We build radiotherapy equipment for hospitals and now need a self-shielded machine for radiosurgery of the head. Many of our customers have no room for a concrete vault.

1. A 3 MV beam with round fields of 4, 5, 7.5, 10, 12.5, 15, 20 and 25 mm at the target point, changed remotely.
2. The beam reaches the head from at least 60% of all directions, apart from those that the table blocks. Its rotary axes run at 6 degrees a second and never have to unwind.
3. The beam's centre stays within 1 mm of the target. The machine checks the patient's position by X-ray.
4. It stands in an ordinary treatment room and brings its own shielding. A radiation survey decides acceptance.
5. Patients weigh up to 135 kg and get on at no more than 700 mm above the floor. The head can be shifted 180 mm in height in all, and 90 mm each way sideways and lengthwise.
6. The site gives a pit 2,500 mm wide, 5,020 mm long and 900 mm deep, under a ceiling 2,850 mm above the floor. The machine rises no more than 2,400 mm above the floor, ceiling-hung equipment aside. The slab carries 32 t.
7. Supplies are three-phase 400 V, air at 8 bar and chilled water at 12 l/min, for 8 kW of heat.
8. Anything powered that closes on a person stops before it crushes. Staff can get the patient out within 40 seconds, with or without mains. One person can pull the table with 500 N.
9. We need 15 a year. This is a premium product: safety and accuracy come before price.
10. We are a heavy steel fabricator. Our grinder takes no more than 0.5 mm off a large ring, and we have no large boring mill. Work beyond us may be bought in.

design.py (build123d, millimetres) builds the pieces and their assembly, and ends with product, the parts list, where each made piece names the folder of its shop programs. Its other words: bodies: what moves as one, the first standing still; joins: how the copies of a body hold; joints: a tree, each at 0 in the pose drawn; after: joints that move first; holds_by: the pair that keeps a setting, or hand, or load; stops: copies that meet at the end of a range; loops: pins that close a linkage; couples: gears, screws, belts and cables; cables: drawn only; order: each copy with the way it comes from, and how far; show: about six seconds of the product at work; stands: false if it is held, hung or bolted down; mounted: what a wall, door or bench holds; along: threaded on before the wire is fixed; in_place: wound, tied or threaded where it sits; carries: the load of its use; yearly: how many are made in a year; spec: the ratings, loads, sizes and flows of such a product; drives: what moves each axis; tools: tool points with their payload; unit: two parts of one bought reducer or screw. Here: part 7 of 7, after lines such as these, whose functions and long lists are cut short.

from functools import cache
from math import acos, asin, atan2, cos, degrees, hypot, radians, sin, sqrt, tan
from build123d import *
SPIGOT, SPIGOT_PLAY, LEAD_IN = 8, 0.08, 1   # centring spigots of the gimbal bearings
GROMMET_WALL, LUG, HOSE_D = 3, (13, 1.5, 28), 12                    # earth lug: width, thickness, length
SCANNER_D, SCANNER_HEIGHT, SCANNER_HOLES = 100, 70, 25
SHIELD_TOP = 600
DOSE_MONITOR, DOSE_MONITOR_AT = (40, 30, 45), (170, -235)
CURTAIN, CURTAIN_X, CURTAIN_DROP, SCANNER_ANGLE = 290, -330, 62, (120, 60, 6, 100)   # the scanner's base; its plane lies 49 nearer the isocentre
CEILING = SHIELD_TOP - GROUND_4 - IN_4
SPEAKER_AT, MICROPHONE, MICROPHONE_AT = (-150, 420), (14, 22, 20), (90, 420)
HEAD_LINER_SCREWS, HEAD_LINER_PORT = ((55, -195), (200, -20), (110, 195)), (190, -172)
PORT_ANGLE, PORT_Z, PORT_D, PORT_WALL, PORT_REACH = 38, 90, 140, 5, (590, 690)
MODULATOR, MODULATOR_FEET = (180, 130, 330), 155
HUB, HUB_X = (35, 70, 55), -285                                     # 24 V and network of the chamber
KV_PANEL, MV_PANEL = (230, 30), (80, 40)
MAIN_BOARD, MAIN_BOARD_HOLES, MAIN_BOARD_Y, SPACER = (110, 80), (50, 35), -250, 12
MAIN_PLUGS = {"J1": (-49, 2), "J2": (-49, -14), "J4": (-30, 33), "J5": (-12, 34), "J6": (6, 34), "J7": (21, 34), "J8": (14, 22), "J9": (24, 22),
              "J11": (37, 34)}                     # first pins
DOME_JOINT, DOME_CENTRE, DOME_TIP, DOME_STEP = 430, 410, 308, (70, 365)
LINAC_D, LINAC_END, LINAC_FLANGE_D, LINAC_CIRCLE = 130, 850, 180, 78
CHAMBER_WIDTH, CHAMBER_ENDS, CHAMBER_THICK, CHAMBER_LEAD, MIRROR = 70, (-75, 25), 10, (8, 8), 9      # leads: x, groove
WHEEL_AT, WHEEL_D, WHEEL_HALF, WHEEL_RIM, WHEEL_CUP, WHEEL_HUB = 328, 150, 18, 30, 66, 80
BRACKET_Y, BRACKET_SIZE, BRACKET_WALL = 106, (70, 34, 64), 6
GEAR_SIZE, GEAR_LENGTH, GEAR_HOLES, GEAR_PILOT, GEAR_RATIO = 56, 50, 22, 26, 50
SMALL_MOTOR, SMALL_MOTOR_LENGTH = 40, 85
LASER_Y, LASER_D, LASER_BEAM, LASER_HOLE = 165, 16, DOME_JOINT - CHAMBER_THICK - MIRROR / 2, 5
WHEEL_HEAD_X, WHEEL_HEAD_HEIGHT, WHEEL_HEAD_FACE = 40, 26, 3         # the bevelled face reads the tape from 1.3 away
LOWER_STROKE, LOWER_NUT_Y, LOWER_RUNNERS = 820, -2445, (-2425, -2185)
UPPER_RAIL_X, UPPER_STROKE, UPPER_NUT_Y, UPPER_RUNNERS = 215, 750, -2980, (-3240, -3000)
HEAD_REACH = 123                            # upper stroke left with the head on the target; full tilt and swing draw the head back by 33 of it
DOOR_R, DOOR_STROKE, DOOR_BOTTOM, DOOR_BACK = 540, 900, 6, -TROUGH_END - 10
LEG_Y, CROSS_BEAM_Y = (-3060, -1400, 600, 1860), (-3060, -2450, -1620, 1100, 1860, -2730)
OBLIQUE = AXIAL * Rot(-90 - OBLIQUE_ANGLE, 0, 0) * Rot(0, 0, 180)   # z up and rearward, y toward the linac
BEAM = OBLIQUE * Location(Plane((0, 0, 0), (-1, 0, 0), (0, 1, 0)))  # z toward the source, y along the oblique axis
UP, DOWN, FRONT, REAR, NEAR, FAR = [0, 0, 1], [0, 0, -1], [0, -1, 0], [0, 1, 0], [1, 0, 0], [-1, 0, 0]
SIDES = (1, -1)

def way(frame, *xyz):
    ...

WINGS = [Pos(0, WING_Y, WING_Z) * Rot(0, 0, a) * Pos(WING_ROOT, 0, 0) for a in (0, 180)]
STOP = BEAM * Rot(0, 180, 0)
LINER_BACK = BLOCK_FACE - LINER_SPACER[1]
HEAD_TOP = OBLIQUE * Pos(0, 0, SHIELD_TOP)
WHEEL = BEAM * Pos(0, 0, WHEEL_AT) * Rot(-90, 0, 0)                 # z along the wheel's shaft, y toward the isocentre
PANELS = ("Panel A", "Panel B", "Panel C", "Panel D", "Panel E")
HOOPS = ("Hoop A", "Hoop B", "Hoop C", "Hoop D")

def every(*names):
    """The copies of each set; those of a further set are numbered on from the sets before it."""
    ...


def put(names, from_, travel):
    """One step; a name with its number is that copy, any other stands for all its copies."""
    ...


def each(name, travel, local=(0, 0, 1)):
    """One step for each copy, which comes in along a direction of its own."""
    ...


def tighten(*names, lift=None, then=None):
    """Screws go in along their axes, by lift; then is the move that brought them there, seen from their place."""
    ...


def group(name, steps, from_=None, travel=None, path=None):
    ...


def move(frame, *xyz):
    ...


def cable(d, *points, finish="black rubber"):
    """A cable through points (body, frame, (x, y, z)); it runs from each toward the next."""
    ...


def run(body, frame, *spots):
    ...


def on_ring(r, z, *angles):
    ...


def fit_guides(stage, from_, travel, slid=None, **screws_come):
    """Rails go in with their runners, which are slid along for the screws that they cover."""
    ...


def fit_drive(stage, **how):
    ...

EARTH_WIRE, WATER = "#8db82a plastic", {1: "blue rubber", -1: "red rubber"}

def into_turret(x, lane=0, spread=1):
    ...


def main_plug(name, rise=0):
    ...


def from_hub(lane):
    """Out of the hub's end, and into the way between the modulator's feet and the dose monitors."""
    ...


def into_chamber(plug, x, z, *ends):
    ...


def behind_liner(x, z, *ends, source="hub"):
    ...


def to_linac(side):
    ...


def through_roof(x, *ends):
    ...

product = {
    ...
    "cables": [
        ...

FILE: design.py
        *[cable(HOSE_D, *into_turret(6.5 * s, -13, 3.5), *run("cage", OBLIQUE, (22 * s, -330, 964), (24 * s, -200, 968), (24 * s, -55, 968)), finish=colour)
          for s, colour in WATER.items()],
        *[cable(HOSE_D, *run("shield", HEAD_TOP, *spots), finish=WATER[1]) for spots in (
            ((-60, 35, MODULATOR[2] + 7), (-70, 90, MODULATOR[2] + 12), (-70, 160, MODULATOR[2] - 10), (-70, 170, 280), (-70, MODULATOR[1], 250)),
            ((135, MODULATOR[1], 190), (145, 195, 160), (150, 230, 95), (100, 230, 50)))],
        cable(HOSE_D, *run("shield", HEAD_TOP, (-100, 220, 50), (-138, 185, 45), (-115, 90, 42), (-75, 15, 36)), *to_linac(-1), finish=WATER[1]),
        cable(HOSE_D, *run("shield", HEAD_TOP, (60, -35, MODULATOR[2] + 7), (70, -90, MODULATOR[2] + 12), (85, -160, MODULATOR[2] - 10), (100, -178, 240), (105, -178, 110),
                           (100, -140, 48), (68, -60, 36)), *to_linac(1), finish=WATER[-1]),
        cable(9, *run("shield", HEAD_TOP, (-128, 20, MODULATOR[2] + 5), (-175, 30, MODULATOR[2] + 10), (-235, 35, 290), (HUB_X, 40, 130), (HUB_X, 40, HUB[2]))),
        cable(6, *run("shield", HEAD_TOP, (HUB_X, 0, HUB[2]), (HUB_X + 5, 0, 140), (-240, 0, 210), (-MODULATOR[0], 0, 220))),
        *[cable(6, *run("shield", OBLIQUE, *from_hub(lane), (-85, MAIN_BOARD_Y + MAIN_PLUGS[plug][1] + 10, SHIELD_TOP + 55), main_plug(plug)))
          for plug, lane in (("J1", -34), ("J2", -54))],
        *[cable(4, *run("shield", OBLIQUE, *from_hub(10 * s)[:3], (s * DOSE_MONITOR_AT[0] - 40, -180, SHIELD_TOP + 95), (s * DOSE_MONITOR_AT[0] - 20, DOSE_MONITOR_AT[1], SHIELD_TOP + 75),
                        (s * DOSE_MONITOR_AT[0] - 20, DOSE_MONITOR_AT[1], SHIELD_TOP + DOSE_MONITOR[2]))) for s in SIDES],
        cable(34, *run("shield", OBLIQUE, (0, 170, 638), (0, 85, 638), (0, 16, 610), (0, -12, 541), (0, 16, 473), (0, 85, 444), (0, 660, 444), (0, 735, 413),
                       (0, 765, 340), (0, 765, 85)), finish="black rubber"),        # flexible waveguide

        cable(10, *behind_liner(27, -25, (45, 760, 400), (50, 830, 250), (40, 830, 90), (0, LINAC_END - 25, 30), source="modulator")),
        *[cable(d, *into_chamber(plug, x, 0, (x + 11, 430, 300), (x + 26, 345, 285), (x + 26, WHEEL_AT, BRACKET_Y + GEAR_LENGTH + SMALL_MOTOR_LENGTH)))
          for plug, d, x in (("J4", 7, -26), ("J5", 4, -34))],
        cable(4, *into_chamber("J11", 26, 0, (10, 512, 235), (0, 514, LASER_Y + 25), (0, LASER_BEAM + 90, LASER_Y))),
        *[cable(4, *into_chamber(plug, 35 * s, 12, (s * 95, 490, 185), (s * 112, 380, 125), (s * 88, 298, 85), (s * 61, DOME_TIP - 7, 59)))
          for s, plug in zip(SIDES, ("J9", "J8"))],
        *[cable(4, *into_chamber(plug, 35 * s, -12, (s * 85, 490, 195), (s * 100, 375, 135), (s * 55, 288, 85), (s * WHEEL_HEAD_X, DOME_TIP - 14, 53)))
          for s, plug in zip(SIDES, ("J7", "J6"))],
        *[cable(5, *into_chamber(s, 43 * s, 0, (170 * s, 546, 235), (218 * s, 548, 150), (222 * s, 548, -20), (215 * s, 550, -130), (HEAD_LINER_PORT[0] * s, LINER_BACK, HEAD_LINER_PORT[1]),
                                 (160 * s, 485, -170), (80 * s, 440, -172), (20 * s, 426, -170), *[(CHAMBER_LEAD[0] * s, 426, y) for y in (-145, -125, CHAMBER_ENDS[0] + 1)]))
          for s in SIDES],
        *[cable(6, *run("shield", HEAD_TOP, (s * 150, -MODULATOR[1], 200), (s * 160, -185, 170), (s * DOSE_MONITOR_AT[0], DOSE_MONITOR_AT[1], 90),
                        (s * DOSE_MONITOR_AT[0], DOSE_MONITOR_AT[1], DOSE_MONITOR[2]))) for s in SIDES],
        *[cable(4, *behind_liner(44 * s, -20, (s * 250, 690, 300), *on_ring(730, PORT_Z + 20, 90 - s * PORT_ANGLE), *on_ring(PORT_REACH[0] + 95, PORT_Z, 90 - s * PORT_ANGLE)))
          for s in SIDES],
        cable(7, *behind_liner(-27, -25, *on_ring(660, 445, 105, 135, 165, 195, 225, 255), (-40, -668, 390), (0, -672, 300), (0, -672, 200), (0, -672, MV_PANEL[0]))),
        cable(7, *through_roof(0, (0, 268, CEILING - 24), (0, KV_PANEL[0], CEILING - 20))),
        cable(6, *through_roof(-36, (-45, 325, CEILING - 25), (-200, 310, CEILING - 40), (CURTAIN_X + SCANNER_D / 2, CURTAIN - 16, CEILING - CURTAIN_DROP))),
        cable(4, *through_roof(-18, (-50, 345, CEILING - 22), (-120, 386, CEILING - 18))),
        cable(4, *through_roof(24, (30, 350, CEILING - 22), (50, 410, CEILING - 15), (MICROPHONE_AT[0] - MICROPHONE[0], MICROPHONE_AT[1], CEILING - 14))),
    ],
    "order": [
        put("Sole", UP, 100), put("Cradle", UP, 800), *each("Foot cheek", 200), *each("Foot gusset", 300, (0, 1, 0)),
        *group("ring", [put("Ring web bottom", UP, 100), put("Ring web top", UP, 300), *each("Wing arm", 200, (1, 0, 0))], UP, 900),
        put("Front rim cover", FRONT, 200), put("Rear rim cover", REAR, 200), *tighten("Rim screw", lift=80),
        *each("Bridge cover", 100, (1, 0, 0)), *tighten("Bridge screw", lift=80),
        put(["Axial outer race", "Axial inner race"], FRONT, 200), *tighten("Outer race bolt"),
        {"group": "cage", "steps": [
            put("Cage flange bottom", DOWN, 100), put("Cage flange top", UP, 200), *each("Cage drum", 300, (0, 0, -1)),
            *each("Lower petal", 300)[:2], each("Cage rib", 1200, (0, 1, 0))[0], *each("Lower petal", 300)[2:], each("Cage rib", 1200, (0, 1, 0))[1],
            *each("Upper petal right", 300), *each("Upper petal left", 300), *each("Turret", 500), *each("Short rib", 900, (0, 1, 0)),
            *each("Cage strap", 200, (1, 0.4, 0)), *each("Cage hub", 100), *each("Motor ring", 400), *each("Turret grommet", 30),
            *each("Axial magnet", 60, (1, 0, 0)), *tighten("Axial magnet screw"), {"put": ["Axial scale-1"], "in_place": "wound"},
            put(["Oblique outer race", "Oblique inner race"], way(OBLIQUE, 0, 0, -1), 500), *tighten("Turret bolt", lift=80, then=[0, -1500, 0]),
            {"put": ["Oblique scale-1"], "in_place": "wound"},
            put("Oblique coil pack", way(OBLIQUE, 0, 0, -1), 400), *tighten("Oblique coil screw"),
            put("Oblique brake", way(OBLIQUE, 0, 1, -3), 400), *tighten("Oblique brake screw"),
            put("Oblique head post", way(OBLIQUE, 0, 0, -1), 400), *tighten("Head post screw"), *each("Oblique read head", 100), *tighten("Oblique head screw"),
            *each("Oblique drive", 400), *tighten("Oblique drive screw"), *each("Cage earth lug", 20), *tighten("Cage earth screw"),
            {"group": "shield", "steps": [
                put("Shield top", UP, 100), *each("Shield shoulder", 300, (0, 1, 0)), put("Shield crown", way(OBLIQUE, 0, 0, -1), 400),
                *[put(copy, way(OBLIQUE, 0, 0, -1), 300) for copy in every("Shield petal", "Shield barrel")],
                *[put(name, way(OBLIQUE, 0, 0, -1), 600) for name in ("Backscatter block", "Linac block", *every("Beam stop back"), "Aiming lug")],
                *[put(copy, way(OBLIQUE, 0, 0, -1), 600) for copy in every("Trim weight")],
                *[put(copy, way(OBLIQUE, 0, 0, -1), 100) for copy in every("Shield lip")], *each("Centring ring", 20),
                *group("beam stop", [put("Beam stop face", UP, 10), *each("Beam stop core", 30), *tighten("Core screw")],
                       path=[move(STOP, 0, 0, -200), move(OBLIQUE, 0, 0, -600)]), *tighten("Beam stop bolt"),
                *group("roof", [put("Liner roof", UP, 10), *each("Roof grommet", 20)], way(OBLIQUE, 0, 0, -1), 800),
                *tighten("Roof screw"), *each("kV panel", 800), *tighten("kV panel screw"), *each("Speaker", 100), *tighten("Speaker screw"),
                *each("Microphone", 100), *tighten("Microphone screw"),
                *group("scanner", [put("Scanner bracket", UP, 10), *each("Chamber scanner", 30), *tighten("Chamber scanner screw")], way(OBLIQUE, 0, 0, -1), 800),
                *tighten("Scanner bracket screw"),
                *[step for k, side in enumerate(("right", "left")) for step in group(
                    f"liner {side}", [put(f"Liner {side}", UP, 10), each("Port sleeve", 120)[k], each("Port lamp", 50)[k]], way(OBLIQUE, 0, 0, -1), 800)],
                *tighten("Liner screw", then=move(OBLIQUE, 0, 0, -800)), *each("MV detector", 100), *tighten("MV detector screw"),
                *group("collimator", [
                    put("Collimator base", UP, 10), *each("Linac", 150), *tighten("Linac screw", lift=320), *each("Ion chamber", 30), *tighten("Ion chamber screw"),
                    *each("Beam mirror", 20), *each("Dome dowel", 30, (0, 0, -1)), *each("Collimator dome", 60), *tighten("Dome screw", "Step screw"), *each("Wheel bushing", 90),
                    *group("wheel", [put("Collimator wheel", UP, 10), {"put": ["Wheel tape-1"], "in_place": "wound"}], way(WHEEL, 0, 0, -1), 180),
                    *each("Wheel read head", 110, (0, -1, 0)), *tighten("Wheel head screw"), *each("Wheel shaft", 120), *each("Wheel coupling", 60),
                    *each("Dome cap", 190), *tighten("Dome cap screw"),
                    *group("wheel drive", [put("Gear bracket", UP, 10), put(["Wheel gear housing", "Wheel flexspline", "Wheel wave generator"], way(WHEEL, 0, 0, 1), 40),
                                           *tighten("Wheel gear screw"), put(["Wheel motor stator", "Wheel motor rotor"], way(WHEEL, 0, 0, 1), 40),
                                           *tighten("Wheel motor screw"), *each("Wave generator set screw", 30)], way(WHEEL, 0, 0, 1), 80),
                    *tighten("Gear bracket screw", "Coupling set screw"),
                    *each("Patient camera", 40), *tighten("Camera screw"),
                    *group("laser", [put("Laser saddle", UP, 10), *each("Alignment laser", 90, (0, 0, -1))], way(BEAM, 0, 1, 0), 60), *tighten("Saddle screw")],
                    path=[move(BEAM, 0, 0, -320), move(BEAM, 0, -600, 0)]),
                {"put": every("Collimator washer"), "path": [move(BEAM, 0, 0, -360), move(BEAM, 0, -700, 0)]},
                *tighten("Collimator bolt", lift=360, then=move(BEAM, 0, -700, 0)), *tighten("Aiming screw", lift=80, then=move(BEAM, 0, -700, -300)),
                {"put": every("Liner spacer"), "path": [move(BEAM, 0, 0, -360), move(BEAM, 0, -700, 0)]},
                *[step for k, s in enumerate(SIDES) for step in group(
                    f"head liner {k + 1}", [put(f"Head liner-{k + 1}", UP, 10), each("Head liner grommet", 20)[k]],
                    path=[move(BEAM, s * 45, 0, 0), move(BEAM, 0, 0, -320), move(BEAM, 0, -700, 0)])],
                *tighten("Head liner screw", lift=320, then=move(BEAM, 0, -700, 0)),
                *each("Oblique magnet", 50), *tighten("Oblique magnet screw")]},
            {"put": ["@shield"], "path": [move(OBLIQUE, 0, 0, -SPIGOT - 4), [0, -2000, 0]]}, *tighten("Shield bolt"),
            *each("Shield earth lug", 450), *tighten("Shield earth screw"), *each("Main board spacer", 450), *each("Collimator board", 450), *tighten("Main board screw"),
            *each("Dose monitor", 450), *tighten("Dose monitor screw"), *each("Chamber hub", 450), *tighten("Chamber hub screw"),
            *each("Cap leg", 450), *each("Hole cap", 450), *tighten("Cap bolt"),
            *each("Modulator", 450), *tighten("Modulator screw"), *each("Magnetron", 450), *tighten("Magnetron screw"),
            put(["Oblique slip rotor", "Oblique slip stator"], way(OBLIQUE, 0, 0, 1), 200), *tighten("Top rotor screw"), *each("Top buffer", 200),
            *each("Turret lid", 150), *tighten("Lid screw", "Top stator screw"),
        ]},
        put("@cage", REAR, 2000), *tighten("Inner race bolt"),
        *group("axial shield", [put("Shield tube", UP, 100), put("Wing plate", DOWN, 700), *each("Shield flange", 200, (1, 0, 0))], FRONT, 2000),
        *tighten("Shield clamp bolt"), *each("Counterweight", 900), *tighten("Counterweight bolt"), *each("kV tube", 900), *tighten("kV tube screw"),
        put("kV shield", FRONT, 900), *tighten("kV shield bolt"), *each("kV generator", 900), *tighten("kV generator screw"),
        put("Axial coil pack", REAR, 1500), *tighten("Coil bolt"), put("Axial brake", REAR, 1400), *tighten("Brake bolt", lift=150, then=lambda from_: [900 if from_[0] > 0 else -900, 0, 0]),
        *[step for k in (1, 2) for step in group(f"axial head {k}", [put(f"Axial head block-{k}", FRONT, 50), put(f"Axial read head-{k}", FRONT, 30),
                                                                    put([f"Axial head screw-{2 * k - 1}", f"Axial head screw-{2 * k}"], FRONT, 25)], REAR, 1400)],
        *tighten("Head block bolt"),
        put("Zone scanner", DOWN, 80), *tighten("Zone scanner screw"),
        *[step for k in (0, 1) for step in group(f"hood {k + 1}", [put(f"Wing hood-{k + 1}", UP, 10), put(every("Hood insert")[4 * k:4 * k + 4], DOWN, 25)],
                                                 way(WINGS[k], 1, 0, 1), 150)], *tighten("Hood screw"),
        put(["Axial slip rotor", "Axial slip stator"], REAR, 200), *tighten("Slip rotor screw"), put("Rear buffer", REAR, 30),
        *group("rear post", [put("Post foot", DOWN, 10), put("Rear post", UP, 100), put("Rear shelf", FRONT, 30), put("Rear scanner", DOWN, 30), *tighten("Rear scanner screw"),
                              put("Inlet plate", REAR, 30), put("Inlet connector", REAR, 40), *tighten("Inlet screw"),
                             *each("Post grommet", 20), *each("Water coupling", 30), put("Earth lug-1", REAR, 30), put("Earth screw-1", REAR, 15),
                             put("Stop board spacer", REAR, 70), put("Stop board", REAR, 70), *tighten("Stop board screw"),
                             put("Stop hood", REAR, 70), *tighten("Stop hood screw"), put("Safety controller", FRONT, 30), *tighten("Controller screw")], REAR, 400),
        *tighten("Slip stator screw"),
        *group("entry bracket", [
            put("Entry ring-2", DOWN, 100), put("Entry ring-1", UP, 200), put("Entry arm", FRONT, 300), put("Entry plate", FRONT, 300), put("Trough", FRONT, 300),
            put("Switch post", FRONT, 100), put("Rail seat", FRONT, 1300), put("Drive seat", FRONT, 1300), put("Rail pin", UP, 600),
            put(["Shell gearmotor", "Shell gearmotor shaft"], REAR, 400), *tighten("Gearmotor bolt")], FRONT, 1200),
        *tighten("Entry ring bolt"),
        put(["Shell inner race", "Shell gear race"], FRONT, 1200), *tighten("Shell race bolt"),
        put("Pinion key", NEAR, 30), put("Pinion", FRONT, 100), put("Pinion washer", FRONT, 30), *tighten("Pinion screw"),
        *group("shell", [put("Shell flange", REAR, 50), put("Shell", FRONT, 100), put("Shell end ring", FRONT, 100), put("Shell edge", UP, 30)], FRONT, 1100),
        *tighten("Shell bolt"), put("Shell switch", FRONT, 60), *tighten("Shell switch screw"), put("Edge receiver", UP, 100), *tighten("Receiver screw"),
        *[step for k in range(8) for step in (each("Rib spacer", 40)[k], each("Cover rib", 200, (1, 0.5, 0))[k], each("Cover rib screw", 60)[k])],
        *group("portal", [put("Portal collar", FRONT, 50), *[put(copy, FRONT, 100) for copy in every("Portal plate")], put("Portal LED ring", FRONT, 100),
                          put("Portal grommet", FRONT, 100)], FRONT, 1100),
        *tighten("Portal screw"), *[step for name in HOOPS for step in each(name, 40, (1, 0.4, 0.5))], *tighten("Hoop screw"),
        *[step for name in (*PANELS, "Sight panel", "Sight panel left") for step in each(name, 40)], *tighten("Panel screw"),
        *group("diffuser", [put("Diffuser", FRONT, 10), *each("Stop knob", 30), *each("Stop button", 30), *each("Release button", 30),
                            *each("Contact block", 20, (0, 0, -1))], FRONT, 1100), *tighten("Diffuser screw"),
        *group("left floor frame", [put("Floor beam-2", UP, 10), put(every("Floor leg")[len(LEG_Y):], DOWN, 100), put(every("Floor bracket")[2:], NEAR, 100)], FAR, 900),
        put(every("Cross beam")[:-1], NEAR, 2600),
        *group("right floor frame", [put("Floor beam-1", UP, 10), put(every("Floor leg")[:len(LEG_Y)], DOWN, 100), put(every("Floor bracket")[:2], FAR, 100)], NEAR, 900),
        put("Earth lug-3", FAR, 20), put("Earth screw-3", FAR, 15), put("Earth lug-2", REAR, 20), put("Earth screw-2", REAR, 15),
        *group("entry floor", [put("Floor entry", UP, 10), put("Door sill", UP, 20), *tighten("Sill screw")], FRONT, 1500),
        put(["Floor side right"], NEAR, 800), put(["Floor side left"], FAR, 800),
        put("Floor rear right", NEAR, 1300), put("Floor rear left", FAR, 1300),
        *each("Kerb", 150, (1, 0, 0)), *tighten("Kerb screw", lift=165, then=[0, 600, 0]), put("Crank socket", DOWN, 30), *tighten("Crank socket screw"),
        *group("door frame", [put("Door base", DOWN, 10), put("Door upright", UP, 100), put("Door brace", FRONT, 100),
                              put(["Door cylinder", "Door piston"], UP, 100), *tighten("Cylinder bolt"), put("Earth lug-4", UP, 20), put("Earth screw-4", UP, 15),
                              put("Door valve", UP, 30), *tighten("Door valve screw"), put("Door switch", FRONT, 30), *tighten("Door switch screw")], UP, 1700),
        *group("door", [put("Door leaf", REAR, 10), put("Door lug", FRONT, 50), put("Door flag", FRONT, 50), put("Door edge", UP, 40),
                        *fit_guides("Door", FRONT, 50, slid=[0, 0, -200])], UP, 1600),
        *tighten("Door runner screw"), put("Piston nut", UP, 30), put(every("Cross beam")[-1], UP, 400), put("Floor ledger", UP, 400),
        put("Floor front", FRONT, 700), *tighten("Floor screw"),
        *group("guard", [put("Guard foot", DOWN, 10), put("Door guard", UP, 50), put("Cowl", FRONT, 50), put("Cowl front", FRONT, 50), put("Guard grommet", REAR, 20),
                         {"put": ["Relief valve-1"], "path": [[25, 0, 0], [30, 0, 0], [0, 0, -160]]}, *tighten("Valve screw")], FRONT, 500),
        *tighten("Guard screw"),
        *fit_guides("Lower", FRONT, 1400, slid=[0, 90, 0], lift=70, then=[0, -1400, 0]), *fit_drive("Lower", path=[[0, 0, 60], [0, -1400, 0]]),
        *group("lower cart", [put("Cart floor", DOWN, 20), put("Cart beam", UP, 80), put("Cable tray", NEAR, 30)], UP, 400), *tighten("Lower runner screw", "Lower nut screw"),
        *fit_guides("Upper", UP, 200, slid=[0, 90, 0]), *fit_drive("Upper", from_=UP, travel=200), put("Nut riser", UP, 60),
        *group("upper cart", [put("Table deck", UP, 20), put("Pivot lug", UP, 80), put("Table keel", DOWN, 100), put("Table handle", UP, 130), put("Table side", UP, 80),
                              put("Table end", FRONT, 30), *each("Pivot bushing", 40, (0, 0, -1)), put("Table light", DOWN, 10), put("Table edge", DOWN, 80),
                              put(["Deck grommet", "Light grommet"], UP, 30), put("Edge strip", DOWN, 30), *tighten("Edge strip screw")], UP, 300),
        *tighten("Upper runner screw", "Upper nut screw"),
        *fit_guides("Pitch", UP, 100, slid=[0, -90, 0]), *fit_drive("Pitch", from_=UP, travel=100), put("Pitch brake", REAR, 30), *tighten("Pitch brake screw"),
        put("Pitch carriage", UP, 80), *tighten("Pitch runner screw", "Pitch nut screw"),
        *group("pitch frame", [put("Pitch plate", UP, 20), put("Pitch beam", DOWN, 100), put("Ramp", REAR, 50), put("Yaw shelf", REAR, 50), put("Bed pad", UP, 20), *tighten("Pad screw")], UP, 150),
        *each("Pivot screw", 50), *each("Pitch roller", 30),
        *fit_guides("Yaw", UP, 100, slid=[48, 0, 0]), *fit_drive("Yaw", from_=UP, travel=100), put("Yaw carriage", UP, 80), *tighten("Yaw runner screw", "Yaw nut screw"),
        put("Yaw roller", UP, 30),
        put("Outer shim", UP, 40), put(["Yaw inner race", "Yaw outer race"], UP, 40), *tighten("Yaw race screw"), put("Inner shim", UP, 20),
        *group("bed", [put("Bed plate", UP, 20), put("Head board", DOWN, 60), *tighten("Head board screw"),
                       put("Mask clamp", UP, 30), *tighten("Mask clamp screw")], UP, 100), *tighten("Bed screw"),
        put("Mattress", UP, 60), put("Arm wrap", UP, 60), put("Head rest", UP, 80),
        put(["Pendant column", "Pendant swivel", "Pendant arm", "Pendant head"], DOWN, 100),
        *group("pendant", [put("Pendant frame", NEAR, 10), put("Pendant screen", NEAR, 50), *tighten("Pendant screw"),
                           *group("pod", [put("Pendant pod", FAR, 10), put("Pendant contact block", NEAR, 50), put("Pendant stop", UP, 30)], FAR, 60),
                           *tighten("Pod screw")], NEAR, 100),
        *tighten("VESA screw"),
    ],
    "show": [
        {"move": {"lower cart": LOWER_STROKE}, "seconds": 0.8},
        {"move": {"upper cart": UPPER_STROKE - HEAD_REACH}, "seconds": 0.7},
        {"move": {"pitch": 3.5, "yaw": 1, "shell": 180}, "seconds": 1.5},
        {"move": {"door": DOOR_STROKE, "wheel": 90}, "seconds": 1},
        {"light": True, "seconds": 0.3},
        {"move": {"oblique": 90}, "seconds": 1},
        {"move": {"oblique": 110, "axial": 180}, "seconds": 1.5},
        {"move": {"oblique": 90, "axial": 360, "wheel": 135}, "seconds": 1.5},
    ],
    "carries": [{"on": ["Bed plate-1"], "newtons": 1325}],
    "spec": {"grams": 27e6, "volts": 400, "loads": [{"on": "Table handle-1", "newtons": 500, "way": FRONT}]},
    "stands": False,
    # Soles, door base and post foot are anchored, the floor legs grouted in, and the pendant's arm hangs from the ceiling.
    "mounted": every("Sole", "Door base", "Floor leg", "Post foot", "Pendant column"),
}
